**Background**

We run conference hotels. Our technical department wants a wheeled reception and serving robot with a display face. It will greet guests, speak to them and carry drinks and plates along a line already marked on our floors. The department will build ten a year and maintain them. It has a workshop for assembly, wiring and light metalwork, and regular suppliers of castings, joinery, electronics, plastics, machined parts, upholstery, sheet metal, laminates, mouldings, welding and 3D printing.

**Goals**

- Carry 5 kg on a flat area of at least 400 × 250 mm, between 750 and 950 mm above the floor.
- Travel at 0.5 m/s without spilling cups 80 mm wide, filled to 10 mm below the rim.
- Work three hours on a charge at a mean draw of 60 W. Our chargers are for 24 V.
- Show a face between 1.3 and 1.6 m high, readable from 5 m, that turns at least 70 degrees to each side.
- Stop for people and furniture ahead.

**Constraints**

- At most 700 mm wide overall, and 550 mm across where it meets the floor, to keep clear of feet and chair legs.
- Turn on the spot within a 1,200 mm circle.
- At most 60 kg, so that two people can lift it.
- With an evenly loaded tray it must not tip when tilted 10 degrees in any direction. Empty, it should withstand a push of 100 N at 1,500 mm.
- Floors are level and dry, with door strips up to 5 mm high, crossed head on.
- A latching emergency stop must halt it within 300 mm. One person must then be able to push it aside.
- Spilt drinks must not reach the electrics. What carries the food must come off for washing.
- Fuses and batteries must be reachable without removing arms or head.

# The design

**A narrow foot under a tall body**

The push at head height is the hardest demand, so I start there. Wheels and skirt need room inside the 550 mm foot, so the floor contacts can stand about 250 mm from the middle at most. Even at the full 60 kg, and with support all round, that resists 589 N × 250 / 1,500 = 98 N. Real wheels give a polygon and less. I can't meet 100 N, so I get what I can from low weight and wide contacts.

A three-wheeled base needs no suspension, but the largest triangle in that circle has its edges 125 mm from the middle. At 50 kg it holds 490 × 125 / 1,500 = 41 N. I choose six contacts: two driven wheels at the sides on a 380 mm track, and two small wheels at each end. Steering by the difference of the driven wheels turns the robot on the spot.

The rear pair are swivel casters. In front, a swivel caster would need room to sweep round its pin and would trail inward when driving forward, on the side where the tray hangs. Rigid casters with omni wheels need neither, and touch the floor 187 mm ahead of the axle.

The base is an 8 mm steel plate with two sealed lead batteries on it behind the axle, which balance the arms. If someone leans on the tray until the robot tips, the front wheels carry at most 830 N, 125 mm ahead of the column's front bolts. Even over only the plate's 126 mm waist that is 830 × 125 / 1,344 = 77 MPa, against 235 for S235.

**Driven wheels that may droop but not rise**

Six rigid wheels would leave a driven wheel hanging at every door strip. Each drive therefore sits on a trailing arm that droops 5.1 degrees, about 11 mm at the tyre. It cannot rise: the small wheels stand only 76 mm to each side, so the driven wheels must carry the body sideways. A sleeve on the spring's rod is the stop, set on a flat floor and locked.

The spring must be weak, because it pushes the body up over the front wheels. With 2 mm wire and 21 mm of compression it gives 32 N. With the drive's own weight, that puts about 90 N on each tyre. The pivot is 120 mm ahead of the axle and 88 mm above the floor, so driving adds 88 / 120 = 0.73 of the pull to the tyre's load, and braking takes as much off.

A 3,200 rpm motor with a 50:1 box turns a 150 mm wheel at 64 rpm, which is 0.50 m/s. Accelerating 55 kg at 0.6 m/s² takes 33 N, or 1.2 N m a wheel, plus rolling drag. A 5 mm strip under the front wheels asks about 5 N m a wheel from rest. The drives give 5 rated and 12 peak.

The gearbox shouldn't carry the robot. The wheel shaft, 15 mm of C45, runs in two 6202 bearings in the milled aluminium arm. With all 540 N of the loaded robot on one tyre, 38.5 mm outside the outer bearing, the shaft sees 63 MPa, against about 130 that C45 endures in rotation under a pressed-on ring.

**Arms that only hold, and a head that turns**

Powered arms would have to hold the tray's moment all day: 49 N × 315 mm = 15 N m for the load alone. Nothing in the brief asks them to move. I bend each arm from 22 × 2 mm steel tube and bolt it to the shoulder. Wide holes in its flange let the tray be levelled. About 220 N on the loaded tray's front edge tips the robot. If one arm takes all of it, with half the load, its elbow sees 220 N × 0.48 m + 25 N × 0.315 m = 114 N m, or 197 MPa, against 235. The inside of the bend sees about a fifth more, which uses up the margin, so the arms must be reworked with a stronger tube.

Printed hands hold a bent aluminium frame. The tray hangs in it by its rim and lifts off.

The column is four 20 mm square tubes, tied by plates. A single post would fill the middle, where I want the wires and the neck. The neck tube runs in two 6805 bearings. A servo directly underneath would block the face cable, so it stands beside the tube and drives it through 24 and 36 teeth. Its 270 degrees become 180, enough for 80 each way, with stop pins at 85. Taking the head as 1.7 kg at a 0.1 m radius, reaching 60 deg/s in 0.2 s needs about 0.09 N m, against 1 rated.

For the face, a flat screen sits badly in an egg-shaped head. Four 32 mm LED modules follow the curve behind a tinted visor, with the eyes turned 28 degrees outward.

**Skins for ten robots a year**

Ten sets don't justify mould tools for shells this large. Skirt, torso, hips, chest panel and tray are vacuum-formed ABS. Skirt and torso are formed in hollow tools, because other pieces lie on their outsides; front and rear share a tool. Head, collar, caps and hands have bosses and undercuts, so they are printed in nylon powder and painted. Frame plates and brackets are laser-cut steel, which needs no tooling.

**Power, wires and access**

Three hours at 60 W is 180 Wh; two 12 V, 12 Ah batteries in series hold 288. The stop button drops the relay, disables the driver and cuts the neck servo. The relay then lays a 15 ohm resistor across the drive supply, which slows the robot at about 1 m/s² at first. The gearboxes can be driven backward, so it still rolls by hand.

One harness climbs the column through split grommets that grip each cable. The face cable goes through the 16 mm bore of the neck, and the tray sensor's lead through the left arm.

I assemble base and drives first, then column, batteries and decks, and test the bare frame before the torso, arms, head and skirt go on. Seven screws free either half of the skirt: the front for the main fuse and boards, the rear for the batteries and their link fuse. A wheel comes off sideways through an open window in the base.

**What holds and what doesn't**

The model below doesn't have the new foot, reworked arms and shoulders, switch edges or sealed rangers yet, and can't be released without them.

- Load and tray: met. The flat area is about 478 × 283 mm, 860 mm up, and the tray comes off for washing by hand; a dishwasher's hot rinse can warp formed ABS, and would need another plastic. The 5 kg put 25 × 315 / 577 = 14 MPa on each arm.
- Speed: to be tested. It is 0.50 m/s at the motors' rated speed, with nothing to spare; if low batteries slow it, the gearboxes need a lower ratio. Cups: to be tested. At 1 m/s² the surface rises 4 mm at the edge, and sloshing may double it.
- Running time and the 60 W draw: to be tested. The 24 V supply is met, but I must ask whether the hotels' chargers suit lead batteries and stay below the 4 A charging fuse.
- Face: met for height, with eyes at 1,446 mm and mouth at 1,372, and for turn, 80 degrees. Reading it at 5 m through the visor is to be tested. So is the voice, because its 3 W speaker sits in the back.
- Following the line and stopping for obstacles ahead: to be tested. Stopping for people beside the tray in a turn: missed. A five-channel infrared sensor under the base reads the line. Two rangers look ahead from the skirt and one from under the tray. Nothing looks sideways or behind, and there is no bumper. The tray swings out in a turn, so switch edges round the tray and the skirt's widest part must cut the drives on touch, at a turning speed tested to stop within their give.
- Size: met. It is 608 mm over the sleeves and 484 at the hem, and turns within 1,073 mm. The new foot will fill the 550 mm, and the switch edges may stand out (700 − 608) / 2 = 46 mm.
- Mass: met by estimate as drawn, about 50 kg of the 60. New foot, ballast, arms and switch edges must share the rest.
- Tilt: met by calculation, to be confirmed. I estimate the loaded centre of mass at 436 mm high and 29 ahead of the axle. Forward, 540 × (158 cos θ − 436 sin θ) = 180 × 187 gives 12 degrees before the rear casters lift; toward a front corner it is about the same.
- Push of 100 N: missed. Taken as rigid it holds 490 × 187 / 1,500 = 61 N forward and 50 N backward with the casters swung in; the sprung wheels bring the worse case to about 40 N. Ballast up to 60 kg would add only a fifth, and make the robot harder to push. A ring of eight small omni wheels 240 mm from the middle, as far out as they fit under a skirt, must replace the four, with that ballast: its edges lie 222 mm out, so it holds 589 × 222 / 1,500 = 87 N taken as rigid, and about 80 N with the sprung wheels. That asks for a smaller brake resistor, and the full 100 N for a foot wider than 550 mm, if the hotels allow it.
- Door strips: to be tested. From rest, 5 mm needs a friction of about 0.5, and about 0.6 with the new foot and its ballast. Polyurethane on a hard floor gives about 0.5, so the new foot needs larger omni wheels or the drives grippier tyres.
- Emergency stop: to be tested. Braking that fades with speed gives 0.5² / 1 = 0.25 m. Pushing by hand should take about 50 N, also to be tested.
- Spills: to be tested. A lip seal at the waist sheds them over the hips. The rangers' cans are open, so sealed ones must replace them.
- Access to fuses and batteries: met, behind seven screws a side, with arms and head in place.

One more hazard stays open. About 220 N on the loaded tray's front edge tips the robot, so nobody may lean on it. A child may hang from it all the same: the new foot and all that joins it to the tray, shoulders as well as arms, must be worked out for that. Two trade-offs are mine: there is no parking brake, and the bump stops need resetting as the tyres wear.

design.py (build123d, millimetres) builds the pieces and their assembly, and ends with product, the parts list, where each made piece names the folder of its shop programs. Part 1 of 4:

FILE: design.py
"""Waiter and reception robot: two drive wheels on swing arms, two omni and two swivel casters, a turning head with an LED face, and a lift-off tray on rigid arms."""

import math
from functools import cache
from itertools import pairwise

from build123d import *


# ---------------------------------------------------------------- Skin
SHELL, SKIRT_WALL = 3, 3.2
BOND = 0.2  # glue line, and the gap between shells that overlap
SEAM = 0.15  # from a half shell's edge to the middle
PAST_SEAM = 8  # a forming tool runs on this far behind the seam

# Skirt and hips share one turned outline: radius, height
HEM_Z, HEM_BAND, SKIRT_TOP, HIP_HEM, WAIST_Z, HIP_TOP = 30, 70, 690, 650, 800, 830
WAIST_R = 113
LOWER_OUTLINE = ((229, 10), (242, 30), (261, 72), (281, 140), (295, 215), (299, 275), (292, 350), (271, 428), (237, 507), (196, 590), (160, 660), (131, 722), (118, 756), (WAIST_R, 780), (WAIST_R, 850))
POINT_EDGE = [(0, 346), (42, 408), (92, 522), (144, HIP_HEM + 10)]  # half of the white point: x, z
POINT_BLEND = 300

# Sculpted halves are lofted through rows: x and z of the middle, tilt, half width, half depth, fullness
TORSO_TOP, SHOULDER_Z = 1287, 1142
TORSO_SIDE, ARMHOLE_R = 195, 50  # a short neck under each shoulder cap, which trims to a square edge
TORSO_R = WAIST_R - BOND  # it goes inside the hips, so that each half of the skirt comes off alone
TORSO_ROWS = [(0, z, 0, a, b, n) for z, a, b, n in [
    (765, TORSO_R, TORSO_R, 2), (850, TORSO_R, TORSO_R, 2), (905, 140, 123, 2.1), (970, 165, 131, 2.3), (1055, 186, 139, 2.5),
    (1140, 196, 140, 2.6), (1195, 190, 130, 2.6), (1232, 173, 115, 2.6), (1268, 143, 93, 2.6), (1297, 115, 71, 2.6)]]
PANEL_T = 1.8
PANEL_TOP, PANEL_BOTTOM, PANEL_HALF, PANEL_WIDEST = 1246, 842, 131, 1135
PANEL_ARCH_R, PANEL_SIDE_R, PANEL_UPPER_R, PANEL_LOWER_R = 300, 600, 98, 45
CAP_H, CAP_D, CAP_T, CAP_BEVEL, CAP_X = 196, 152, 8, 14, 200  # shoulder cap: height, depth, thickness, bevel, outer face
COLLAR_R, COLLAR_TOP, YOKE_T = 62, 1307, 6

HEAD_WALL, VISOR_T = 4, 2
HEAD_BOTTOM, HEAD_TOP = COLLAR_TOP + 2, 1550
HEAD_OUTLINE = ((50, 1302), (79, 1321), (100, 1342), (117, 1380), (122, 1420), (118, 1452), (106, 1482), (80, 1516), (44, 1541), (0, HEAD_TOP))
VISOR_TOP, VISOR_BOTTOM, VISOR_HALF, VISOR_LEDGE = 1503, 1338, 114, 4
VISOR_ARCH_R, VISOR_SIDE_R, VISOR_CORNER_R = 200, 135, 12
VISOR_Z = (VISOR_TOP + VISOR_BOTTOM) / 2
VISOR_PLAY, VISOR_LAND = 0.4, 0.8  # the rim round the visor ends in a land that is thick enough to print
HEAD_OPENING = 116  # under the head, where the collar hides it

CLOTH = 1
ARM_X, ELBOW_Z, TOE_IN = 252, 803, 8  # the forearms' height and toe-in
SLEEVE_SEAM_Z, SLEEVE_R, CUFF_R, CUFF_AT = 895, 48, 31, 265
SLEEVE_TOP = 1215
TAPE, TAPE_T, TAPE_DROP = (86, 136), 2, 4  # hook and loop round the armhole
UPPER_SLEEVE_ROWS = [((x0 + x1) / 2, z, 0, (x1 - x0) / 2, b, 2) for z, x0, x1, b in [
    (SLEEVE_SEAM_Z - 10, ARM_X - SLEEVE_R, ARM_X + SLEEVE_R, SLEEVE_R), (SLEEVE_SEAM_Z + 4, ARM_X - SLEEVE_R, ARM_X + SLEEVE_R, SLEEVE_R),
    (922, 205, 304, 55), (950, 207, 301, 52), (985, 209, 300, 56), (1040, 208, 293, 55), (1085, 199, 283, 57), (1135, 190, 270, 58),
    (1175, 192, 255, 50), (1198, 198, 244, 38), (1209, 204, 237, 28), (SLEEVE_TOP, 210, 231, 18)]]
ELBOW_R = 68
LOWER_SLEEVE_ROWS = [  # about the elbow, with the forearm along x
    (0, SLEEVE_SEAM_Z - ELBOW_Z + 10, 0, SLEEVE_R, SLEEVE_R, 2), (0, SLEEVE_SEAM_Z - ELBOW_Z - 4, 0, SLEEVE_R, SLEEVE_R, 2),
    *[(ELBOW_R * (1 - math.cos(math.radians(t))), ELBOW_R * (1 - math.sin(math.radians(t))), t, a, b, 2) for t, a, b in [(10, 47, 47), (28, 48, 49), (45, 47, 46), (62, 47, 48), (80, 45, 45)]],
    *[(x, 0, 90, a, b, 2) for x, a, b in [(92, 44, 46), (128, 41, 42), (165, 41, 43), (210, 39, 40), (240, CUFF_R, CUFF_R), (CUFF_AT + 10, CUFF_R, CUFF_R)]]]

TRAY_W, TRAY_D, TRAY_Y, TRAY_FLOOR = 530, 335, -315, 860
TRAY_T, TRAY_DEPTH, TRAY_RIM, TRAY_CORNER_R, TRAY_DRAFT, TRAY_ROUND = 4.5, 16, 22, 40, 20, 6  # its wall is what forming leaves of a 5 mm sheet
TRAY_UNDER_R = 3  # under the rim, where the sheet is free of the tool
CRADLE, CRADLE_T, CRADLE_H, CRADLE_CORNER, CRADLE_WINDOW = (509, 314), 2, 24.3, 30, (300, 242)  # the tray carrier, inside its flanges
CRADLE_Z = TRAY_FLOOR + TRAY_DEPTH - TRAY_T - CRADLE_H
CRADLE_SLOT, WIDE_WASHER = (18, 7), (5.3, 15, 2)  # slots for the scatter of the bent arms, under DIN 7349 washers

# Face and rangers
MATRIX, MATRIX_T, DOT_PITCH, DOT_D, MATRIX_SCREWS = 32, 13, 4, 3.2, 22  # 8 x 8 LED module with its driver board
EYE_Z, EYE_TURN, EYE_OUT = 1446, 28, 106
MOUTH_Z, MOUTH_OUT = 1372, 96
HEAD_SCREW_Z, HEAD_SCREW_Y, HEAD_PAD = 1394, 12, (114, 120.5)
RANGER_X, RANGER_Y, RANGER_Z = 99, -256, 195  # both look straight ahead; their beams of 30 degrees overlap from 370 in front of them
RANGER_BOARD, CAN_D, CAN_H, CAN_PITCH = (45, 20), 16, 12, 26  # HC-SR04
RANGER_HOLES, RANGER_MOUNT = [(20, 7.5), (-20, 7.5)], (50, 28)
HEM_SCREW_Z, HEM_TURNS, HEM_HOLE = 49, (-62, -34, 34, 62), 10  # the screws lie level, so that a straight driver clears the floor
HEM_BLOCK, HEM_BLOCK_Z, HEM_SEAT_R, HEM_SCREW_HOLE = (24, 22), 50, 244, 5
SEAL_H, SEAL_LIP, SEAL_SQUEEZE = 9, 6, 0.3  # the lip seal over the waist joint
STRIP_Z, STRIP_T, STRIP_ARC = (24, 35), 4, 170  # underglow
STRIP_LEAD_D, STRIP_LEAD_PITCH, SLACK_BOW, SLACK_R, SLACK_Z = 2, 2.5, 28, 228, 335  # its two leads, and how their slack hangs
CLIP_Z = (160, 600)  # the upper clip is so high that the slack, which lets a half of the skirt come off, cannot reach a wheel
CLIP, CLIP_T, CLIP_HOOK, CLIP_MOUTH = 13, 1.2, 6, 1.6

# ---------------------------------------------------------------- Inside
CLEAR = {2.5: 2.9, 3: 3.4, 4: 4.5, 5: 5.5, 6: 6.6, 8: 9}  # ISO 273 clearance holes
LEAD_IN, PRESS = 0.5, 0.02  # chamfer, and interference of pins
EDGE_BREAK = 0.3  # on the cut edges of base plate and tray carrier
END_PLAY = 0.2  # of a pair of bearings: their inner rings are pressed on k5, their outer rings slide in H7
PCB_T, PCB_R, STANDOFF_H, STANDOFF_D, CLINCH_D = 1.6, 3, 12, 4.2, 5.4

BASE_R, BASE_T, BASE_Z = 245, 8, 68
BASE_TOP = BASE_Z + BASE_T
DRIVE_WINDOW, WINDOW_R = [(63, -45), (124, -45), (124, -138), (162, -138), (162, -80), (260, -80), (260, 80), (162, 80), (162, 45), (63, 45)], 2.5  # open to the rim, so that a wheel comes off its hub
CASTER_X, CASTER_Y = 76, 170  # the rear pair, as far back as it swivels clear of the underglow
OMNI_Y = -187  # the front pair has rollers in place of swivel and trail, and so bears close to the hem, against the loaded tray
CASTER_PLATE, CASTER_HOLES, CASTER_PLATE_T = 58, 44, 2.5
CASTER_R, CASTER_W, CASTER_TRAIL = 25, 18, 17
OMNI_PLATE, OMNI_HOLES, OMNI_W, OMNI_AXLE, OMNI_EYE_R, OMNI_PLAY = (64, 44), (50, 30), 26, 8, 9, 0.5
OMNI_HUB_D, ROLLERS, ROLLER_D, ROLLER_L, ROLLER_PIN = 44, 4, 12, 20, 3  # rollers in each of two rows
BRACKET_T, BRACKET_W, BRACKET_DROP, BRACKET_IN, BRACKET_OUT, BRACKET_SCREW_R, BRACKET_PITCH = 3, 32, 27, 220, 240, 227, 16
RIB_T, RIB_W, RIB_Z = 10, 16, (90, 670)

WHEEL_R, WHEEL_W, TRACK, TREAD, WEB_T, WHEEL_PCD = 75, 40, 380, 12, 8, 54
CARRIER_X, CARRIER_T, KEEL, CARRIER_R = 126, 34, 35, 7
PIVOT_Y, PIVOT_Z, NOSE, NOSE_R = -120, 88, 16, 12  # each carrier trails from a pivot above its axle, so that driving presses the wheel down and braking eases it
TAIL_END, TAIL_T, TAIL_HOLE = 76, 14, 12
WHEEL_BEARING = (15, 35, 11, 21.4)  # 6202: bore, outside, width, inner ring
SPACER_L, SPACER_D, SPACER_BORE, LIP_D = 6, 21, 15.1, 30
SPIGOT_D, SPIGOT_H, GEARBOX_PCD, GEARBOX_BORE, GEARBOX_W = 55, 3, 65, 14, 60  # bevel box with a hollow output
COUNTERBORE = (11, 7)  # for M6 cap screws
MOTOR_D, MOTOR_FROM, MOTOR_TO, ENCODER_TO, GLAND_AT = 58, 85, 190, 208, 22  # above the axle
BEARING_END = SPIGOT_H + 2 * WHEEL_BEARING[2] + SPACER_L
HUB_FROM, HUB_L, HUB_D, HUB_FLANGE_D, HUB_FLANGE = BEARING_END + SPACER_L, 33, 34, 70, (11, 23)
SHAFT_IN, SHAFT_OUT, COLLAR_D, END_TAP = -56, HUB_FROM + HUB_L - 1, 20, 18  # from the carrier's inner face
KEY, KEY_L, KEY_DEPTH, KEY_AT = 5, 22, 3, (-28, HUB_FROM + 16)  # DIN 6885 A
END_WASHER = (24, 3)
PIVOT_X, PIVOT_D, PIVOT_L, PIVOT_THREAD, PIVOT_HEAD = CARRIER_X + CARRIER_T / 2, 12, 50, (10, 16), (18, 9)  # shoulder screw ISO 7379
BUSH_D, BUSH_L, BUSH_FLANGE, BUSH_FLANGE_T = 16, 16, 22, 2
FORK_GAP, FORK_H = CARRIER_T + 2 * BUSH_FLANGE_T + 0.4, 2 * (PIVOT_Z - BASE_TOP)  # the pivot block
FORK_LUGS, FORK_Y, FORK_THROAT, FORK_SCREW_Y = (16, 11), (-34, 23), -20, (-27, 16)  # inner and outer lug; from the pivot
ROD_Y, ROD_L, BUFFER_D, BUFFER_T = 62, 120, 19, 3
SPRING_D, SPRING_WIRE, SPRING_COILS, SPRING_FITTED, SPRING_FREE = 24, 2, 10, 60, 81  # 32 N as fitted, which with the drive's weight is 90 N on the tyre
SPRING_Z = WHEEL_R + KEEL
SPRING_TOP = SPRING_Z + SPRING_FITTED
RETAINER_D, RETAINER_T, RETAINER_SLEEVE, RETAINER_L = 26, 4, 18, SPRING_FITTED - BUFFER_T
TAIL_LOW, BUFFER_HIGH, BUFFER_REACH = SPRING_Z - TAIL_T - PIVOT_Z, BASE_TOP + BUFFER_T - PIVOT_Z, ROD_Y + BUFFER_D / 2 - PIVOT_Y  # from the pivot
DROOP = round(math.degrees(math.asin(TAIL_LOW / math.hypot(BUFFER_REACH, BUFFER_HIGH)) - math.atan2(BUFFER_HIGH, BUFFER_REACH)), 1)

BATTERY, BATTERY_AT, BATTERY_TAB, BOOT = (151, 98, 95), (82, 145), (-65, 35, 6), (10, 6, 15)  # 12 V 12 Ah
CLAMP_T, CLAMP_W, CLAMP_L, CLAMP_PITCH, CLAMP_PLAY, CLAMP_EAR, PAD_T = 2, 30, 138, 118, 1.5, 18, 7  # room for a case that is 2 over size
CHOCK, CHOCK_T, CHOCK_X, CHOCK_SQUEEZE = (30, 15), 10, 56, 1  # foam round the batteries' feet, which takes up their scatter
PILLAR_L, PILLAR_AF, PILLAR_STUD, PILLAR_TAP = 100, 12, 11, 16
PILLARS = [(side * x, y) for x, y in ((90, -95), (62, -220)) for side in (1, -1)]
DECK_T, DECK_OUTLINE = 3, [(180, -86), (-180, -86), (-180, -160), (-85, -232), (85, -232), (180, -160)]
DECK_Z = [BASE_TOP + PILLAR_L, BASE_TOP + 2 * PILLAR_L + DECK_T]
DRIVER_AT, DRIVER_HOLES = (0, -128), (77, 55)
BUS_AT, BUS_HOLES, BUS_POLES = (0, -200), 84, (5, 14, 23, 32)
RELAY_AT, RELAY_LUG, FUSE_AT, FUSE_HOLES, LINK_FUSE_AT = (88, -172), 24, (100, -124), 64, (0, 215)
BRAKE_AT, BRAKE_HOLES, BRAKE_FOOT_T, BRAKE_TAG = (158, -135), [(9.9, 9.15), (-9.9, -9.15)], 2, (22, 8)  # aluminium-clad resistor of 25 W
CONVERTER_AT, CONVERTER_HOLES = (-118, -142), 84
CONTROLLER_AT, CONTROLLER, CONTROLLER_HOLES = (0, -160), (150, 96), (140, 86)
MODULE_AT, MODULE, MODULE_HOLES = (122, -140), (36, 50), 42  # radio on the left, sound on the right
LINE_AT, LINE_BOARD, LINE_HOLES, LINE_DROP, LINE_CABLE_Y = (0, -212), (80, 20), 48, 45, -226
SMALL_GROMMET, HARNESS_HOLE = (7, 22), 48  # bore and panel hole, which passes a seven-way plug
LANE = 11  # the harness rises through the column in three rows of three
HARNESS = {(-1, 1): 3.5, (0, 1): 3.5, (1, 1): 3, (-1, 0): 4.8, (0, 0): 4.5, (1, 0): 4.5, (-1, -1): 4.5, (0, -1): 3, (1, -1): 3.5}  # lane, and the width of its cable
NECK_BUSH, SHOULDER_BUSH = (10, 16, 8), (12, 18, 6)  # bore, hole and length

TUBE, TUBE_WALL, UPRIGHT_AT = 20, 1.5, (45, 55)
FOOT, FOOT_T, FOOT_BOLTS = (120, 156), 5, (40, 124)
NECK_PLATE, NECK_PLATE_T, NECK_PLATE_Z, NECK_HOLE = (130, 146), 4, 1226, 33
UPRIGHT_Z = BASE_TOP + FOOT_T
UPRIGHT_L = NECK_PLATE_Z - UPRIGHT_Z
PLATE_T, BATTEN, BATTEN_Z, TUBE_PLAY = 3, (126, 146), 440, 0.4
WAIST_SCREW_Z, WAIST_TURNS = 817, (-60, 0, 60)
WAIST_HOLE, WAIST_WASHER = 8, (5.3, 15, 1)  # the shells float 1.5 each way under a wide washer and a rubber one, squeezed from 1.2, which seals the hole
RING_R, RING_T, RING_GAP = TORSO_R - SHELL - 0.5, 5, 0.6  # with room for a formed wall that comes out full
BEAM_L, BEAM_Y = 328, UPRIGHT_AT[1] - TUBE
WASHER = (6.4, 12, 1.6)  # ISO 7089 M6
END_PLATE, END_PLATE_T, ARM_PCD, CAP_SCREW_Y, CAP_SEAT = (102, 76), 6, 50, 40, 19
FLANGE_X, FLANGE_D, FLANGE_T = BEAM_L / 2 + END_PLATE_T, 66, 5
BAR_Y, BAR_W, BAR_T, BAR_L = UPRIGHT_AT[1] + TUBE / 2, 20, 4, 164
CHEST_BAR_Z, CHEST_SCREWS = 1196, 144

HATCH_Z, HATCH, HATCH_R, HATCH_LAP, HATCH_FLOOR = 1075, (156, 220), 12, 10, 113
SWITCH_PANEL, SWITCH_PANEL_T, PANEL_SCREWS = (146, 210), 2, (128, 190)
STOP_AT, KEYPAD_AT, SPEAKER_AT, SWITCH_AT, SOCKET_AT = (0, 64), (-31, 0), (31, 0), (22, -62), (-22, -62)  # on the panel, seen from behind
MOUNTING_HOLE, KEYPAD_SLOT, SPEAKER_HOLES = 22.3, (22, 6, -24), 42  # IEC 60947-5-1 holes of 22
CHARGE_FUSE_AT, CHARGE_FUSE_D, CHARGE_FUSE_DEPTH = (0, -41), 12, 32

NECK_Z = NECK_PLATE_Z + NECK_PLATE_T
NECK_BEARING = (25, 37, 7, 28.8)  # 6805
NECK_STACK, HOUSING_H, HOUSING_D, HOUSING_FLANGE, HOUSING_PCD, HOUSING_LIP = 40, 53, 46, (64, 6), 55, 30
NECK_FOOT, NECK_TOP, NECK_BORE, NECK_SHOULDER, NECK_FLANGE, NECK_PILOT, NECK_PCD = -36, 98, 16, 29, (48, 7), (22, 3), 36  # from the neck plate
PIN_D, PIN_L, PIN_DEPTH, STOP_R, STOP_TURN, STOP_PIN_Z = 5, 16, 8, 19, 100, HOUSING_H + 4  # the pins meet at 85 degrees
MODULE_M, GEAR_TEETH, PINION_TEETH, BACKLASH = 1.5, 36, 24, 0.15
GEAR_Z, GEAR_W, GEAR_HUB_D, GEAR_HUB_L, SET_SCREW_FLAT = -22, 8, 40, 12, 11.5
PINION_W, HORN_Z, HORN_PCD, HORN_PILOT = 12, -13, 14, 6
SERVO_X = MODULE_M * (GEAR_TEETH + PINION_TEETH) / 2
SERVO, SERVO_SHIFT, SERVO_HOLES, SERVO_TAB_T = (20, 40), 10, (10, 48), 2.5  # standard-size servo
YOKE_SCREWS, YOKE_SEAT = 92, 7
HEAD_PLATE_R, HEAD_PLATE_T, HEAD_PLATE_Z = 74, 4, NECK_Z + NECK_TOP
HEAD_FLOOR = HEAD_PLATE_Z + HEAD_PLATE_T
CARRIER_SCREWS, MASK_T, MASK_FOOT, MASK_BACK, MASK_TOP = [(42, -40), (-42, -40), (60, 9), (-60, 9)], 2, 6, -31, 1512
STRUT_Y, STRUT_IN, STRUT_T = (-28, 18), HEAD_WALL + 3, 5
FACE_AT, FACE_BOARD, FACE_HOLES = (0, 44), (88, 50), [(39, -20), (-39, -20), (22, 20), (-22, 20)]

ARM_D, ARM_WALL, ARM_BEND, FOREARM_L, HAND_BOLTS = 22, 2, 45, 385, (318, 366)
FOAM_D, FOAM_L, FOAM_Z, FOAM_AT = 60, 190, 872, 62
PALM_Z = CRADLE_Z - ELBOW_Z
HAND_ROWS = [(FOAM_AT + FOAM_L, 0, 29.8, 29.8), (CUFF_AT + 3, 0, 29.5, 29.5), (300, 8, 36, 36), (335, 22, 44, 48), (375, 29, 46, 53), (415, 40, 43, 38), (450, 47, 33, 15)]  # along the forearm, height, half width, half height
HAND_WALL, NUT_SEAT, FINGER, FINGER_L, HAND_CABLE_AT = 3, -13, 19, 42, 402
HEAD_SEAT, PALM_SCREWS = 14, (342, 386)
POD_Y, POD_DROP, POD_SCREWS = -445, 16, 64  # the ranger under the tray

# Keyed sockets of the two boards: place, turn, JST series and number of pins. On each board, sockets that take the same plug have the same supply on the same pins
CONTROLLER_SOCKETS = {
    "right encoder": (-55, 41, 0, "XH4"), "keypad": (-35, 41, 0, "PH7"), "stop button": (-15, 41, 0, "VH4"), "face": (2, 41, 0, "PH4"), "servo": (18, 41, 0, "XH3"),
    "tray ranger": (34, 41, 0, "XH4"), "left encoder": (53, 41, 0, "XH4"), "rear strip": (-56, -41, 180, "XH2"), "right ranger": (-39, -41, 180, "XH4"),
    "driver": (-18, -41, 180, "XH6"), "line sensor": (7, -41, 180, "XH7"), "left ranger": (32, -41, 180, "XH4"), "front strip": (54, -41, 180, "XH2"),
    "sound": (-68, 20, 90, "XH4"), "supply": (-67, -12, 90, "VH2"), "radio": (68, 20, -90, "XH4"), "relay": (68, -14, -90, "PH2"), "rails": (67, 2, -90, "VH3")}
FACE_SOCKETS = {"right eye": (-25.5, -19, 180, "XH5"), "right mouth": (-8.5, -19, 180, "XH5"), "left mouth": (8.5, -19, 180, "XH5"), "left eye": (25.5, -19, 180, "XH5"), "neck": (-38, 2, 90, "XH4")}
PLUG_H = 8

# ---------------------------------------------------------------- Helpers for the skin
LOW = (Align.CENTER, Align.CENTER, Align.MIN)
HIGH = (Align.CENTER, Align.CENTER, Align.MAX)


def evened(rows, count):
    """Rows at even steps, on curves that pass through the given ones and never overshoot them."""
    steps = [math.dist(a[:5], b[:5]) for a, b in pairwise(rows)]
    rates = [[(v - u) / h for u, v in zip(a, b)] for (a, b), h in zip(pairwise(rows), steps)]
    slopes = [rates[0], *([2 * p * q / (p + q) if p * q > 0 else 0 for p, q in zip(a, b)] for a, b in pairwise(rates)), rates[-1]]
    out = []
    for i in range(count):
        s, k = i * sum(steps) / (count - 1), 0
        while k < len(steps) - 1 and s > steps[k]:
            s, k = s - steps[k], k + 1
        t, h = s / steps[k], steps[k]
        out.append(tuple((1 + 2 * t) * (1 - t) ** 2 * a + t * (1 - t) ** 2 * h * p + t * t * (3 - 2 * t) * b + t * t * (t - 1) * h * q
                         for a, b, p, q in zip(rows[k], rows[k + 1], slopes[k], slopes[k + 1])))
    return out


def outline_points(outline, grow=0.0, count=36):
    """Points (radius, z) of a turned outline, moved outward by grow."""
    points = [Vector(p) for p in evened(outline, count)]
    ways = [(points[min(k + 1, count - 1)] - points[max(k - 1, 0)]).normalized() for k in range(count)]
    if outline[-1][0] == 0:
        ways[-1] = Vector(-1, 0)
    return [(p.X + grow * w.Y, p.Y - grow * w.X) for p, w in zip(points, ways)]


@cache
def turned(outline, grow=0.0, arc=360):
    """The solid inside a turned outline; with arc=180 its front half."""
    points = outline_points(outline, grow, 14 if outline[-1][0] == 0 else 36)
    (_, z0), (r1, z1) = points[0], points[-1]
    with BuildPart() as body:
        with BuildSketch(Plane.XZ):
            with BuildLine():
                if r1 < 1e-6:
                    Spline(points, tangents=[Vector(points[1]) - Vector(points[0]), (-1, 0)])
                    Polyline(points[-1], (0, z0), points[0])
                else:
                    Spline(points)
                    Polyline(points[-1], (0, z1), (0, z0), points[0])
            make_face()
        revolve(axis=Axis((0, 0, 0), (0, 0, -1)), revolution_arc=arc)
    return body.part if arc < 360 else body.part.rotate(Axis.Z, 90)


def lower_wall(inner, outer, bottom, top):
    """The front half of a wall between two offsets of the turned outline of skirt and hips."""
    inside, outside = outline_points(LOWER_OUTLINE, inner), outline_points(LOWER_OUTLINE, outer)
    with BuildPart() as wall:
        with BuildSketch(Plane.XZ):
            with BuildLine():
                Spline(inside)
                Spline(outside)
                Line(inside[0], outside[0])
                Line(inside[-1], outside[-1])
            make_face()
            with Locations((0, bottom)):
                Rectangle(400, top - bottom, align=Align.MIN, mode=Mode.INTERSECT)
        revolve(axis=Axis((0, 0, 0), (0, 0, -1)), revolution_arc=180)
    return wall.solid()


def lower_at(z, grow=0.0):
    """Radius of skirt or hips at height z, and the angle by which the wall leans out there."""
    for (r0, z0), (r1, z1) in pairwise(outline_points(LOWER_OUTLINE, grow, 400)):
        if z0 <= z <= z1:
            return r0 + (r1 - r0) * (z - z0) / (z1 - z0), math.degrees(math.atan2(r1 - r0, z1 - z0))


def row_point(row, angle):
    """The point of a row's oval at that angle; the front half runs from 0 to 180."""
    x, z, tilt, a, b, n = row
    c, s = math.cos(math.radians(angle)), math.sin(math.radians(angle))
    k = (abs(c) ** n + abs(s) ** n) ** (-1 / n)
    return Vector(x + a * k * c * math.cos(math.radians(tilt)), -b * k * s, z + a * k * c * math.sin(math.radians(tilt)))


def sculpted(rows, grow=0.0, past=0.0, count=26):
    """The front half of a body through its rows, moved outward by grow; past carries it on behind the seam."""
    rows, sections = evened(rows, count), []
    for k, row in enumerate(rows):
        before, after = rows[max(k - 1, 0)], rows[min(k + 1, count - 1)]
        square = Vector(-math.sin(math.radians(row[2])), 0, math.cos(math.radians(row[2])))
        points = []
        for angle in range(0, 181, 10):
            normal = (row_point(row, angle + 1) - row_point(row, angle - 1)).cross(row_point(after, angle) - row_point(before, angle)).normalized()
            flat = normal - square * normal.dot(square)
            here = row_point(row, angle)
            flat *= math.copysign(1, flat.dot(here - Vector(row[0], 0, row[1])))
            points.append(here + flat.normalized() * (grow / max(flat.length, 0.45)))
        points[0].Y = points[-1].Y = 0
        if past:
            side = (points[0] - points[-1]).normalized() * past / 25
            points = [points[0] + side + Vector(0, past, 0), *points, points[-1] - side + Vector(0, past, 0)]
        curve = Edge.make_spline(points, parameters=[-0.5, *range(19), 18.5]) if past else Edge.make_spline(points, parameters=list(range(19)))
        sections.append(Wire([curve, Edge.make_line(points[-1], points[0])]))
    return Solid.make_loft(sections)


def slab(x=(-1000, 1000), y=(-1000, 1000), z=(-1000, 2000)):
    """A block between limits, to trim with."""
    return Solid.make_box(x[1] - x[0], y[1] - y[0], z[1] - z[0], Plane((x[0], y[0], z[0])))


@cache
def torso_body(grow=0.0, past=0.0):
    return sculpted(TORSO_ROWS, grow, past, 44)


def torso_oval(z, grow=0.0):
    """The torso's whole section at height z."""
    _, _, _, a, b, n = min(evened(TORSO_ROWS, 3000), key=lambda row: abs(row[1] - z))
    return Face(Wire([Edge.make_spline([row_point((0, z, 0, a + grow, b + grow, n), angle) for angle in range(0, 360, 10)], periodic=True)]))


def panel_outline():
    """The chest panel from the front: an arched top, and sides that close toward the waist."""
    with BuildSketch() as outline:
        with Locations((0, PANEL_TOP - PANEL_ARCH_R)):
            Circle(PANEL_ARCH_R)
        for side in (1, -1):
            with Locations(Pos(side * (PANEL_HALF - PANEL_SIDE_R), PANEL_WIDEST) * Rot(Z=90)):
                Circle(PANEL_SIDE_R, mode=Mode.INTERSECT)
        with Locations((0, PANEL_BOTTOM)):
            Rectangle(400, 600, align=(Align.CENTER, Align.MIN), mode=Mode.INTERSECT)
        fillet(outline.vertices().group_by(Axis.Y)[-1], PANEL_UPPER_R)
        fillet(outline.vertices().group_by(Axis.Y)[0], PANEL_LOWER_R)
    return outline.sketch


def visor_outline(grow=0.0):
    """The visor from the front: four arcs."""
    with BuildSketch() as outline:
        with Locations((0, VISOR_TOP - VISOR_ARCH_R)):
            Circle(VISOR_ARCH_R + grow)
        with Locations((0, VISOR_BOTTOM + VISOR_ARCH_R)):
            Circle(VISOR_ARCH_R + grow, mode=Mode.INTERSECT)
        for side in (1, -1):
            with Locations(Pos(side * (VISOR_HALF - VISOR_SIDE_R), VISOR_Z) * Rot(Z=90)):
                Circle(VISOR_SIDE_R + grow, mode=Mode.INTERSECT)
        fillet(outline.vertices(), VISOR_CORNER_R + grow)
    return outline.sketch


def point_outline():
    """The apron from the front."""
    right = [*POINT_EDGE, (POINT_EDGE[-1][0], HIP_TOP)]
    with BuildSketch() as outline:
        Polygon(*right, *[(-x, z) for x, z in right[:0:-1]], align=None)
        fillet([v for v in outline.vertices() if any(abs(abs(v.X) - x) < 0.01 for x, _ in POINT_EDGE[1:-1])], POINT_BLEND)
        fillet(outline.vertices().sort_by(Axis.Y)[0], 2)
    return outline.sketch


def forward(outline):
    """An outline seen from the front, drawn out toward the viewer."""
    return Solid.extrude(Plane.XZ * outline.face(), (0, -400, 0))


def square_to_head(outline, depth):
    """A cone from the middle of the head. It cuts squarely through the wall, where an outline seen from the front lies that deep under the skin."""
    middle, egg = Vector(0, 0, VISOR_Z), turned(HEAD_OUTLINE, -depth)
    sights = [[Axis((p.X, -200, p.Y), (0, 1, 0)) for p in arc.positions([k / 24 for k in range(25)])] for arc in outline.wire().order_edges()]
    fans = [[egg.find_intersection_points(sight)[0][0] - middle for sight in arc] for arc in sights]
    return Solid.make_loft([Wire([Edge.make_spline([middle + ray * (y / ray.Y) for ray in fan]) for fan in fans]) for y in (-10, -130)], ruled=True)


# ---------------------------------------------------------------- Places
def facing(point, way, across=None):
    """The place at point whose z runs along way."""
    return Location(Plane(point, x_dir=across, z_dir=way))


def grid(width, depth):
    return [(i * width / 2, j * depth / 2) for i in (1, -1) for j in (1, -1)]


def circle_of(diameter, count=4, start=45):
    return [(diameter / 2 * math.cos(a), diameter / 2 * math.sin(a)) for a in (math.radians(start + k * 360 / count) for k in range(count))]


def moved(points, at):
    return [(at[0] + x, at[1] + y) for x, y in points]


def spots(places):
    return [(place.position.X, place.position.Y) for place in places]


def in_skirt(z):
    """The place on the skirt's inside at height z: x runs up the wall, z inward."""
    r, lean = lower_at(z, -SKIRT_WALL - BOND)
    return Pos(r, 0, z) * Rot(Y=lean - 90)


FLIP = Rot(X=180)
HALVES = [Rot(Z=0), Rot(Z=180)]  # left and right, or front and rear; the robot faces -y and its left is +x
AXLES = [half * facing((CARRIER_X, 0, WHEEL_R), (1, 0, 0), (0, 1, 0)) for half in HALVES]
PIVOTS = [Pos(side * PIVOT_X, PIVOT_Y, PIVOT_Z) * Rot(Y=turn) for side, turn in ((1, 0), (-1, 180))]  # x runs outward
PIVOT_AT = (PIVOT_Y, PIVOT_Z - WHEEL_R)  # on the left carrier
FORK_HOLES = [(side * (FORK_GAP + lug) / 2, y) for side, lug in zip((-1, 1), FORK_LUGS) for y in FORK_SCREW_Y]
FORK_SCREWS = spots([pivot * Pos(at) for pivot in PIVOTS for at in FORK_HOLES])
RODS = [(side * PIVOT_X, ROD_Y) for side in (1, -1)]
OMNIS, CASTERS = ([(side * CASTER_X, y) for side in (1, -1)] for y in (OMNI_Y, CASTER_Y))
CASTER_SCREWS = [*(p for at in OMNIS for p in moved(grid(*OMNI_HOLES), at)), *(p for at in CASTERS for p in moved(grid(CASTER_HOLES, CASTER_HOLES), at))]
BRACKETS = [half * Rot(Z=turn - 90) for half in HALVES for turn in HEM_TURNS]
BRACKET_TAP = facing((BRACKET_OUT, 0, HEM_SCREW_Z - BASE_Z), (1, 0, 0))
HEM_PLACES = [half * Rot(Z=turn) for half in HALVES for turn in HEM_TURNS]
HEM_SEAT = facing((0, -HEM_SEAT_R, HEM_SCREW_Z), (0, -1, 0), (1, 0, 0))
HEM_SCREWS = [place * HEM_SEAT for place in HEM_PLACES]
STRIP_ENDS = [half * Rot(Z=STRIP_ARC / 2 - 95) for half in HALVES]
CLIPS = [[end * in_skirt(z) for z in CLIP_Z] for end in STRIP_ENDS]
BRACKET_HOLES = [(BRACKET_SCREW_R, y) for y in (BRACKET_PITCH / 2, -BRACKET_PITCH / 2)]
BRACKET_SCREWS = spots([place * Pos(p) for place in BRACKETS for p in BRACKET_HOLES])
BATTERIES = [Pos(side * BATTERY_AT[0], BATTERY_AT[1], BASE_TOP) * half for side, half in zip((1, -1), HALVES)]
CHOCK_AT = [(side + CHOCK[1]) / 2 - CHOCK_SQUEEZE for side in BATTERY[:2]]
CHOCKS = [*(Pos(x, BATTERY_AT[1] + y, BASE_TOP) for x, y in grid(2 * CHOCK_X, 2 * CHOCK_AT[1])),
          *(Pos(side * (BATTERY_AT[0] + CHOCK_AT[0]), BATTERY_AT[1], BASE_TOP) * Rot(Z=90) for side in (1, 0, -1))]
CLAMP_HOLES = [(0, CLAMP_PITCH / 2), (0, -CLAMP_PITCH / 2)]
CLAMP_PILLARS = spots([place * Pos(at) for place in BATTERIES for at in CLAMP_HOLES])
LINE_POSTS = moved([(LINE_HOLES / 2, 0), (-LINE_HOLES / 2, 0)], LINE_AT)
WAIST_HEADS = [half * Rot(Z=turn) * facing((0, -WAIST_R - BOND - SHELL, WAIST_SCREW_Z), (0, -1, 0)) for half in HALVES for turn in WAIST_TURNS]
WAIST_TAPS = [Pos(Z=-WAIST_Z) * place * Pos(Z=RING_R - WAIST_R - BOND - SHELL) for place in WAIST_HEADS]
UPRIGHTS = grid(2 * UPRIGHT_AT[0], 2 * UPRIGHT_AT[1])
DRIVER_POSTS = moved(grid(*DRIVER_HOLES), DRIVER_AT)
CONTROLLER_POSTS = moved(grid(*CONTROLLER_HOLES), CONTROLLER_AT)
MODULE_POSTS = [(side * MODULE_AT[0], MODULE_AT[1] + y) for side in (1, -1) for y in (MODULE_HOLES / 2, -MODULE_HOLES / 2)]
FACE_POSTS = moved(FACE_HOLES, FACE_AT)
UNIT_SCREWS = [*moved([(BUS_HOLES / 2, 0), (-BUS_HOLES / 2, 0)], BUS_AT), *moved([(FUSE_HOLES / 2, 0), (-FUSE_HOLES / 2, 0)], FUSE_AT),
               *moved([(0, CONVERTER_HOLES / 2), (0, -CONVERTER_HOLES / 2)], CONVERTER_AT), *moved([(RELAY_LUG, 0)], RELAY_AT)]
BRAKE_SCREWS = moved(BRAKE_HOLES, BRAKE_AT)
LINK_FUSE_SCREWS = moved([(FUSE_HOLES / 2, 0), (-FUSE_HOLES / 2, 0)], LINK_FUSE_AT)
SERVO_SCREWS = moved(grid(*SERVO_HOLES), (SERVO_X, SERVO_SHIFT))
YOKE_POSTS = [(0, YOKE_SCREWS / 2), (0, -YOKE_SCREWS / 2)]
STOP_PINS = [(side * STOP_R * math.sin(math.radians(STOP_TURN)), STOP_R * math.cos(math.radians(STOP_TURN))) for side in (1, -1)]
SHOULDERS = [half * facing((FLANGE_X, 0, SHOULDER_Z), (1, 0, 0), (0, 1, 0)) for half in HALVES]
ELBOWS = [Pos(side * ARM_X, 0, ELBOW_Z) * Rot(Z=-90 - side * TOE_IN) for side in (1, -1)]
TRAY_SCREWS = spots([elbow * Pos(x, 0) for elbow in ELBOWS for x in PALM_SCREWS])
POD_HOLES = [(side * POD_SCREWS / 2, POD_Y - 5) for side in (1, -1)]
RANGERS = [facing(at, (0, -1, 0), (1, 0, 0)) for at in ((RANGER_X, RANGER_Y, RANGER_Z), (-RANGER_X, RANGER_Y, RANGER_Z), (0, POD_Y, CRADLE_Z - POD_DROP))]
EYES = [Rot(Z=side * EYE_TURN) * facing((0, -EYE_OUT, EYE_Z), (0, -1, 0), (1, 0, 0)) for side in (1, -1)]
MOUTH = [facing((side * MATRIX / 2, -MOUTH_OUT, MOUTH_Z), (0, -1, 0), (side, 0, 0)) for side in (1, -1)]
MATRIX_HOLES = [(0, MATRIX_SCREWS / 2), (0, -MATRIX_SCREWS / 2)]
BACK_PANEL = facing((0, HATCH_FLOOR, HATCH_Z), (0, 1, 0), (-1, 0, 0))
PANEL_FACE = BACK_PANEL * Pos(Z=SWITCH_PANEL_T)


# ---------------------------------------------------------------- Helpers for plain features
def rod(diameter, z0, z1, at=(0, 0)):
    """A cylinder along z, to add or to cut with."""
    return Solid.make_cylinder(diameter / 2, abs(z1 - z0), Plane((*at, min(z0, z1))))


def block(size, z0, z1, at=(0, 0)):
    return slab((at[0] - size[0] / 2, at[0] + size[0] / 2), (at[1] - size[1] / 2, at[1] + size[1] / 2), (min(z0, z1), max(z0, z1)))


def round_part(profile):
    """A turned solid from its profile of (diameter, z)."""
    with BuildPart() as part:
        with BuildSketch(Plane.XZ):
            Polygon(*[(d / 2, z) for d, z in profile], align=None)
        revolve(axis=Axis.Z)
    return part.part


def ring(bore, outside, length):
    with BuildPart() as part:
        Cylinder(outside / 2, length, align=LOW)
        Cylinder(bore / 2, length, align=LOW, mode=Mode.SUBTRACT)
    return part.part


def plate(outline, thickness, holes=()):
    """A flat piece from its outline, with holes given as (diameter, places)."""
    with BuildPart() as part:
        extrude(outline, thickness, dir=(0, 0, 1))
        for diameter, places in holes:
            with Locations(*places):
                Cylinder(diameter / 2, thickness, align=LOW, mode=Mode.SUBTRACT)
    return part.part


def rounded(size, radius):
    with BuildSketch() as outline:
        RectangleRounded(*size, radius)
    return outline.sketch


def disc(diameter):
    with BuildSketch() as outline:
        Circle(diameter / 2)
    return outline.sketch


def drill_point(diameter):
    """Height of a 118 degree drill's cone."""
    return diameter / 2 / math.tan(math.radians(59))


# ---------------------------------------------------------------- Shells
def skirt_half():
    """The hem with the holes that its screws pass through, and the wall above it."""
    wall = lower_wall(-SKIRT_WALL, 0, HEM_Z, SKIRT_TOP) & slab(y=(-400, -SEAM))
    with BuildPart() as part:
        add(wall & slab(z=(0, HEM_BAND)))
        with Locations(*HEM_SCREWS[:4]):
            Cylinder(HEM_HOLE / 2, 5 * SHELL, align=LOW, mode=Mode.SUBTRACT)
        add(wall & slab(z=(HEM_BAND, 2000)))
    return part.part


def make_front_skirt():
    with BuildPart() as part:
        add(skirt_half())
        with Locations(*[place * Pos(side * CAN_PITCH / 2, 0) for place in RANGERS[:2] for side in (1, -1)]):
            Cylinder((CAN_D + 0.5) / 2, 3 * CAN_H, align=LOW, mode=Mode.SUBTRACT)
    return part.part


def make_rear_skirt():
    return skirt_half()


def make_hem_block():
    """Bonded into the leaning hem, it gives the screw an upright seat."""
    with BuildPart() as part:
        with BuildSketch(Plane.XZ.offset(BRACKET_OUT)):
            with Locations((0, HEM_BLOCK_Z)):
                RectangleRounded(*HEM_BLOCK, 3)
        extrude(amount=30)
        add(turned(LOWER_OUTLINE, -SKIRT_WALL - BOND), mode=Mode.INTERSECT)
        with Locations(HEM_SEAT):
            Cylinder(HEM_HOLE / 2, 30, align=LOW, mode=Mode.SUBTRACT)
            Cylinder(HEM_SCREW_HOLE / 2, 30, mode=Mode.SUBTRACT)
    return part.part


def make_apron():
    """The point in which the hips run down over the skirt; a piece of its own"""
    with BuildPart() as part:
        add(lower_wall(BOND, BOND + SHELL, 300, HIP_HEM - SEAM))
        add(forward(point_outline()), mode=Mode.INTERSECT)
    return part.part


def make_hip_shell():
    with BuildPart() as part:
        add(lower_wall(BOND, BOND + SHELL, HIP_HEM, HIP_TOP))
        add(slab(y=(-400, -SEAM)), mode=Mode.INTERSECT)
        with Locations(*WAIST_HEADS[:3]):
            Cylinder(WAIST_HOLE / 2, 6 * SHELL, mode=Mode.SUBTRACT)
    return part.part


def make_seam_rib():
    """Backs the skirt's side seam; it lies in x, y as radius, height."""
    heights = [RIB_Z[0] + (RIB_Z[1] - RIB_Z[0]) * k / 16 for k in range(17)]
    outer = [(lower_at(z, -SKIRT_WALL - BOND)[0], z) for z in heights]
    inner = [(r - RIB_W, z) for r, z in outer]
    with BuildPart() as part:
        with BuildSketch():
            with BuildLine():
                for edge in (outer, inner):
                    for k in range(0, 16, 2):
                        ThreePointArc(*edge[k:k + 3])
                Line(outer[0], inner[0])
                Line(outer[-1], inner[-1])
            make_face()
        extrude(amount=RIB_T, dir=(0, 0, 1))
    return part.part


def armhole(radius, reach=TORSO_SIDE + 5):
    """A round bar through both shoulders."""
    return rod(2 * radius, -reach, reach).moved(facing((0, 0, SHOULDER_Z), (1, 0, 0), (0, 1, 0)))


@cache
def make_front_torso_shell():
    with BuildPart() as part:
        add(torso_body())
        add(armhole(ARMHOLE_R))
        add(slab((-TORSO_SIDE, TORSO_SIDE), (-400, -SEAM), (WAIST_Z, TORSO_TOP)), mode=Mode.INTERSECT)
        add(torso_body(-SHELL, PAST_SEAM), mode=Mode.SUBTRACT)
        add(armhole(ARMHOLE_R - SHELL), mode=Mode.SUBTRACT)
        with Locations(*WAIST_HEADS[:3]):
            Cylinder(WAIST_HOLE / 2, 6 * SHELL, mode=Mode.SUBTRACT)
    return part.part


def hatch_outline(grow=0.0):
    with BuildSketch() as outline:
        with Locations((0, HATCH_Z)):
            RectangleRounded(HATCH[0] + 2 * grow, HATCH[1] + 2 * grow, HATCH_R + grow)
    return outline.sketch


def make_rear_torso_shell():
    """The same forming as the front, with the opening for the hatch."""
    with BuildPart() as part:
        add(make_front_torso_shell())
        add(forward(hatch_outline()), mode=Mode.SUBTRACT)
    return part.part


def make_chest_panel():
    with BuildPart() as part:
        add(torso_body(BOND + PANEL_T))
        add(forward(panel_outline()), mode=Mode.INTERSECT)
        add(torso_body(BOND, PAST_SEAM), mode=Mode.SUBTRACT)
    return part.part


def make_chest_bridge():
    """Bonded into the front shell, and screwed to the chest bar from behind."""
    seat = Plane.XZ.offset(BAR_Y + BAR_T)
    bosses = [(side * CHEST_SCREWS / 2, CHEST_BAR_Z) for side in (1, -1)]
    with BuildPart() as part:
        with BuildSketch(seat):
            with Locations(*bosses):
                Circle(11)
            with Locations((0, CHEST_BAR_Z)):
                Rectangle(CHEST_SCREWS, 4)
        extrude(amount=80)
        add(torso_body(-SHELL - BOND), mode=Mode.INTERSECT)
        with BuildSketch(seat):
            with Locations(*bosses):
                Circle(3)  # for M5 heat-set inserts
        extrude(amount=12, mode=Mode.SUBTRACT)
    return part.part

def make_rear_hatch():
    """A well for the switch panel, with a flange that holds the rear shell in."""
    screws = moved(grid(*PANEL_SCREWS), (0, HATCH_Z))
    with BuildPart() as part:
        add(torso_body(BOND + SHELL))
        add(forward(hatch_outline(HATCH_LAP)), mode=Mode.INTERSECT)
        add(slab(y=(-400, SHELL - HATCH_FLOOR)), mode=Mode.INTERSECT)
        add(torso_body(BOND, PAST_SEAM).cut(forward(hatch_outline(-0.5))), mode=Mode.SUBTRACT)
        add(forward(hatch_outline(-0.5 - SHELL)) & slab(y=(-400, -HATCH_FLOOR)), mode=Mode.SUBTRACT)
        with BuildSketch(Plane.XZ.offset(BAR_Y + BAR_T)):
            with Locations(*screws):
                Circle(6)
        extrude(amount=HATCH_FLOOR - BAR_Y - BAR_T - 1)
        with BuildSketch(Plane.XZ):
            with Locations((0, HATCH_Z)):
                RectangleRounded(SWITCH_PANEL[0] - 16, PANEL_SCREWS[1] - 20, 8)
            with Locations(*screws):
                Circle(CLEAR[4] / 2)
        extrude(amount=HATCH_FLOOR + 1, mode=Mode.SUBTRACT)
    return part.part


@cache
def make_shoulder_cap():
    """An oval blister round the root of the arm; it laps over both torso shells, and covers their armhole."""
    side = Plane((0, 0, SHOULDER_Z), x_dir=(0, 1, 0), z_dir=(1, 0, 0))
    screws = [(CAP_SCREW_Y, 0), (-CAP_SCREW_Y, 0)]
    with BuildPart() as half:
        for x, less in ((FLANGE_X - 10, 0), (CAP_X, CAP_BEVEL)):
            with BuildSketch(side.offset(x)):
                Ellipse(CAP_D / 2 - less, CAP_H / 2 - less)
        loft()
        add(torso_body(CAP_T), mode=Mode.INTERSECT)
        add(torso_body(2 * BOND, PAST_SEAM) & slab(x=(0, TORSO_SIDE)), mode=Mode.SUBTRACT)
    with BuildPart() as part:
        add(half.part)
        mirror(about=Plane.XZ)
        add(armhole(ARMHOLE_R + 1.2, TORSO_SIDE + 0.6), mode=Mode.SUBTRACT)
        with BuildSketch(side.offset(FLANGE_X)):
            Ellipse(CAP_SCREW_Y + 6, FLANGE_D / 2 + 3)
        extrude(amount=TORSO_SIDE + 2 - FLANGE_X)
        with BuildSketch(side.offset(FLANGE_X)):
            Circle(FLANGE_D / 2 + 0.5)
            with Locations(*screws):
                Circle(CLEAR[4] / 2)
        extrude(amount=40, mode=Mode.SUBTRACT)
        with BuildSketch(side.offset(FLANGE_X + CAP_SEAT)):
            with Locations(*screws):
                Circle(4)
        extrude(amount=20, mode=Mode.SUBTRACT)
    return part.part


def make_collar():
    """The flat top of the torso with the neck on it; its lip lines up the two shells."""
    top = TORSO_TOP + YOKE_T
    with BuildPart() as part:
        loft([torso_oval(TORSO_TOP + BOND), torso_oval(top - 2, -0.5), torso_oval(top, -4)])
        extrude(torso_oval(TORSO_TOP + BOND, -SHELL - 2.5).moved(Pos(Z=1)), 7, dir=(0, 0, -1))
        extrude(torso_oval(TORSO_TOP + 2, -2 * SHELL - 1), 10, dir=(0, 0, -1), mode=Mode.SUBTRACT)
        with BuildSketch(Plane.XZ):
            with BuildLine():
                RadiusArc((COLLAR_R + 6, top), (COLLAR_R, top + 6), 6)
                Polyline((COLLAR_R, top + 6), (COLLAR_R, COLLAR_TOP), (COLLAR_R - SHELL, COLLAR_TOP), (COLLAR_R - SHELL, top - 1), (COLLAR_R + 6, top - 1), (COLLAR_R + 6, top))
            make_face()
        revolve(axis=Axis.Z)
        add([rod(14, NECK_Z, top - 1, at) for at in YOKE_POSTS])
        add([rod(NECK_FLANGE[0] + 6, NECK_Z, top + 1), *(rod(8.5, NECK_Z + YOKE_SEAT, top + 1, at) for at in YOKE_POSTS)], mode=Mode.SUBTRACT)
        add([rod(CLEAR[4], NECK_Z, top, at) for at in YOKE_POSTS], mode=Mode.SUBTRACT)
    return part.part


def head_half():
    """The front half of the egg, open for the neck, with a screw pad on each side."""
    with BuildPart() as part:
        add(turned(HEAD_OUTLINE, 0, 180))
        add(turned(HEAD_OUTLINE, -HEAD_WALL), mode=Mode.SUBTRACT)
        add(slab(z=(HEAD_BOTTOM, 2000)), mode=Mode.INTERSECT)
        add(rod(HEAD_OPENING, COLLAR_TOP, HEAD_PLATE_Z), mode=Mode.SUBTRACT)
        with Locations(*[facing((side * HEAD_PAD[0], -HEAD_SCREW_Y, HEAD_SCREW_Z), (side, 0, 0)) for side in (1, -1)]):
            Cylinder(4.5, HEAD_PAD[1] - HEAD_PAD[0], align=LOW)
            Cylinder(CLEAR[4] / 2, HEAD_PAD[1] - HEAD_PAD[0], align=LOW, mode=Mode.SUBTRACT)
    return part.part


def make_front_head_shell():
    """The visor is bonded into a rebate, whose rim and ledge both end square to the wall."""
    rebate = visor_outline(VISOR_PLAY)
    with BuildPart() as part:
        add(head_half())
        add(square_to_head(visor_outline(-VISOR_LEDGE), HEAD_WALL), mode=Mode.SUBTRACT)
        add(square_to_head(rebate, VISOR_LAND).cut(turned(HEAD_OUTLINE, -VISOR_T)), mode=Mode.SUBTRACT)
        add(forward(rebate).cut(turned(HEAD_OUTLINE, -VISOR_T - BOND)), mode=Mode.SUBTRACT)
    return part.part


def make_rear_head_shell():
    """Its lip goes into the front shell."""
    with BuildPart() as lip:
        add(turned(HEAD_OUTLINE, -HEAD_WALL - 0.3) & slab(y=(-6, 5)))
        add(turned(HEAD_OUTLINE, -HEAD_WALL / 2) & slab(y=(-6, -0.5)))
        add(turned(HEAD_OUTLINE, -HEAD_WALL - 2), mode=Mode.SUBTRACT)
        add([slab(z=(0, HEAD_FLOOR + 10)), slab(z=(HEAD_SCREW_Z - 12, HEAD_SCREW_Z + 12))], mode=Mode.SUBTRACT)
    with BuildPart() as part:
        add(head_half())
        add(lip.part)
    return part.part


def make_visor():
    with BuildPart() as part:
        add(turned(HEAD_OUTLINE))
        add(turned(HEAD_OUTLINE, -VISOR_T), mode=Mode.SUBTRACT)
        add(forward(visor_outline()), mode=Mode.INTERSECT)
    return part.part


def make_display_carrier():
    """The dark mask behind the visor: it holds the LED modules, and both head shells are screwed to its ears, which stand on struts."""
    outer = turned(HEAD_OUTLINE, -HEAD_WALL - 0.5)
    with BuildPart() as room:
        add(turned(HEAD_OUTLINE, -HEAD_WALL - 0.5 - MASK_T) & slab(z=(HEAD_FLOOR + MASK_FOOT, 2000)))
        with Locations(*[place * Pos(Z=-MATRIX_T - 3) for place in EYES + MOUTH]):
            Box(MATRIX + 5, MATRIX + 5, 50, align=LOW, mode=Mode.SUBTRACT)
    with BuildPart() as struts:
        add(turned(HEAD_OUTLINE, -STRUT_IN) & slab(y=(MASK_BACK - 2, STRUT_Y[1]), z=(HEAD_FLOOR, HEAD_SCREW_Z)))
        add(turned(HEAD_OUTLINE, -STRUT_IN - STRUT_T) & slab(z=(HEAD_FLOOR + MASK_FOOT, 2000)), mode=Mode.SUBTRACT)
        add(slab(y=(-200, STRUT_Y[0]), z=(HEAD_FLOOR + MASK_FOOT, 2000)), mode=Mode.SUBTRACT)
    with BuildPart() as part:
        add(outer & slab(y=(-200, MASK_BACK), z=(HEAD_FLOOR, MASK_TOP)))
        add(room.part, mode=Mode.SUBTRACT)
        add(struts.part)
        for side in (1, -1):
            add(outer & block((18, 62), HEAD_SCREW_Z - 9, HEAD_SCREW_Z + 9, (side * (HEAD_PAD[0] - 5), -10)))
        add(slab(x=(-HEAD_PAD[0], HEAD_PAD[0])), mode=Mode.INTERSECT)
        add([rod(90, HEAD_FLOOR, HEAD_FLOOR + MASK_FOOT), *(rod(CLEAR[4], HEAD_FLOOR, HEAD_FLOOR + MASK_FOOT, at) for at in CARRIER_SCREWS)], mode=Mode.SUBTRACT)
        with Locations(*[place * Pos(Z=-MATRIX_T) for place in EYES + MOUTH]):
            Box(MATRIX + 0.6, MATRIX + 0.6, 50, align=LOW, mode=Mode.SUBTRACT)
            Box(18, 9, 4, align=HIGH, mode=Mode.SUBTRACT)  # for the plug
            with Locations(*MATRIX_HOLES):
                Cylinder(CLEAR[3] / 2, 4, align=HIGH, mode=Mode.SUBTRACT)
        with Locations(*[facing((side * HEAD_PAD[0], y, HEAD_SCREW_Z), (side, 0, 0)) for side in (1, -1) for y in (HEAD_SCREW_Y, -HEAD_SCREW_Y)]):
            Cylinder(2.5, 13, align=HIGH, mode=Mode.SUBTRACT)  # for M4 heat-set inserts
    return part.part


def ranger_seat():
    """The bores for a ranger's cans and screws."""
    return [*(rod(CAN_D + 0.4, 0, 30, (side * CAN_PITCH / 2, 0)) for side in (1, -1)), *(rod(1.7, 0, 6.5, at) for at in RANGER_HOLES)]


@cache
def make_left_ranger_mount():
    """Bonded into the skirt, whose curve its face follows."""
    with BuildPart() as part:
        extrude(rounded(RANGER_MOUNT, 4), 30)
        add(turned(LOWER_OUTLINE, -SKIRT_WALL - BOND).moved(RANGERS[0].inverse()), mode=Mode.INTERSECT)
        add(ranger_seat(), mode=Mode.SUBTRACT)
    return part.part


def make_right_ranger_mount():
    return mirror(make_left_ranger_mount(), Plane.YZ)


def make_ranger_pod():
    with BuildPart() as part:
        with BuildSketch():
            with Locations((0, 1)):
                RectangleRounded(POD_SCREWS + 12, 2 * POD_DROP - 2, 2)
        extrude(amount=10)
        add(ranger_seat(), mode=Mode.SUBTRACT)
        with Locations(*[facing((side * POD_SCREWS / 2, POD_DROP, 5), (0, 1, 0)) for side in (1, -1)]):
            Cylinder(2.5, 11, align=HIGH, mode=Mode.SUBTRACT)  # for M4 heat-set inserts
    return part.part


# ---------------------------------------------------------------- Arms and tray
@cache
def upper_sleeve_pad():
    return sculpted(UPPER_SLEEVE_ROWS, -CLOTH, PAST_SEAM, 34) & slab(z=(0, SLEEVE_TOP - CLOTH))


@cache
def lower_sleeve_pad():
    return sculpted(LOWER_SLEEVE_ROWS, -CLOTH, PAST_SEAM, 34)


@cache
def make_upper_sleeve_a():
    """Front of the left upper arm, and back of the right one."""
    with BuildPart() as part:
        add(sculpted(UPPER_SLEEVE_ROWS, count=34))
        add(slab(x=(CAP_X + TAPE_T, 400), z=(SLEEVE_SEAM_Z, 2000)), mode=Mode.INTERSECT)
        add(upper_sleeve_pad(), mode=Mode.SUBTRACT)
    return part.part


def make_upper_sleeve_b():
    return mirror(make_upper_sleeve_a(), Plane.XZ)


def make_sleeve_tape():
    with BuildPart() as part:
        with BuildSketch():
            with Locations((0, -TAPE_DROP)):
                SlotOverall(TAPE[1], TAPE[0], rotation=90)
            Circle(FLANGE_D / 2 + 0.5, mode=Mode.SUBTRACT)
            with Locations((CAP_SCREW_Y, 0), (-CAP_SCREW_Y, 0)):
                Circle(4, mode=Mode.SUBTRACT)
        extrude(amount=TAPE_T)
    return part.part


@cache
def make_lower_sleeve_a():
    """One side of elbow and forearm."""
    with BuildPart() as part:
        add(sculpted(LOWER_SLEEVE_ROWS, count=34))
        add(slab(x=(-100, CUFF_AT), z=(-100, SLEEVE_SEAM_Z - ELBOW_Z)), mode=Mode.INTERSECT)
        add(lower_sleeve_pad(), mode=Mode.SUBTRACT)
    return part.part


def make_lower_sleeve_b():
    return mirror(make_lower_sleeve_a(), Plane.XZ)


@cache
def make_left_arm_tube():
    """From the shoulder flange out, down to the elbow, and forward under the tray."""
    elbow = Location((-FLANGE_X, 0, -SHOULDER_Z)) * ELBOWS[0]
    with BuildPart() as part:
        with BuildLine():
            FilletPolyline((0, 0, 0), (ARM_X - FLANGE_X, 0, 0), elbow.position, (elbow * Pos(FOREARM_L, 0)).position, radius=ARM_BEND)
        with BuildSketch(Plane.YZ):
            Circle(ARM_D / 2)
            Circle(ARM_D / 2 - ARM_WALL, mode=Mode.SUBTRACT)
        sweep()
        with Locations(*[elbow * Pos(x, 0) for x in HAND_BOLTS]):
            Cylinder(CLEAR[5] / 2, 2 * ARM_D, mode=Mode.SUBTRACT)
    return part.part


def make_right_arm_tube():
    return mirror(make_left_arm_tube(), Plane.YZ)


def make_arm_flange():
    """The wide bolt holes let the tray be levelled."""
    return plate(disc(FLANGE_D), FLANGE_T, [(ARM_D + 0.3, [(0, 0)]), (7.5, circle_of(ARM_PCD))])


def hand_body(wall=0.0):
    with BuildPart() as part:
        for x, z, a, b in HAND_ROWS:
            with BuildSketch(Plane.YZ.offset(x)):
                with Locations((0, z)):
                    Ellipse(a - wall, b - wall)
        loft()
    return part.part


@cache
def make_hand():
    """An open hand, palm up; the same on both arms. Its two cross bolts are only snug, and their lock nuts keep them so."""
    wrist, tip = HAND_ROWS[0][0], HAND_ROWS[-1][0]
    with BuildPart() as room:
        add(hand_body(HAND_WALL) & slab(x=(wrist + HAND_WALL, tip - FINGER_L + 2)))
        with BuildSketch(Plane.YZ.offset(wrist)):
            Circle(ARM_D / 2 + HAND_WALL)
        extrude(amount=FOREARM_L - wrist, mode=Mode.SUBTRACT)
        add([*(rod(17, -40, 90, (x, 0)) for x in HAND_BOLTS), *(rod(13, ARM_D / 2 - 2, 90, (x, 0)) for x in PALM_SCREWS)], mode=Mode.SUBTRACT)
    with BuildPart() as part:
        add(hand_body() & slab(z=(-100, PALM_Z)))
        add(room.part, mode=Mode.SUBTRACT)
        with BuildSketch(Plane.YZ.offset(wrist)):
            Circle(ARM_D / 2 + 0.2)
        extrude(amount=FOREARM_L - wrist + 1, mode=Mode.SUBTRACT)
        add([*(rod(CLEAR[5], -40, 90, (x, 0)) for x in HAND_BOLTS), *(rod(13, -40, NUT_SEAT, (x, 0)) for x in HAND_BOLTS)], mode=Mode.SUBTRACT)
        add([rod(10, HEAD_SEAT, 90, (x, 0)) for x in HAND_BOLTS], mode=Mode.SUBTRACT)
        add([rod(6, PALM_Z - 11, 90, (x, 0)) for x in PALM_SCREWS], mode=Mode.SUBTRACT)  # for M5 heat-set inserts
        add([block((2 * FINGER_L - 10, 2), -40, 90, (tip, y)) for y in (-FINGER, 0, FINGER)], mode=Mode.SUBTRACT)
        add(block((7, 120), PALM_Z - 8, 90, (HAND_CABLE_AT, 0)), mode=Mode.SUBTRACT)  # way for the ranger's lead
    return part.part
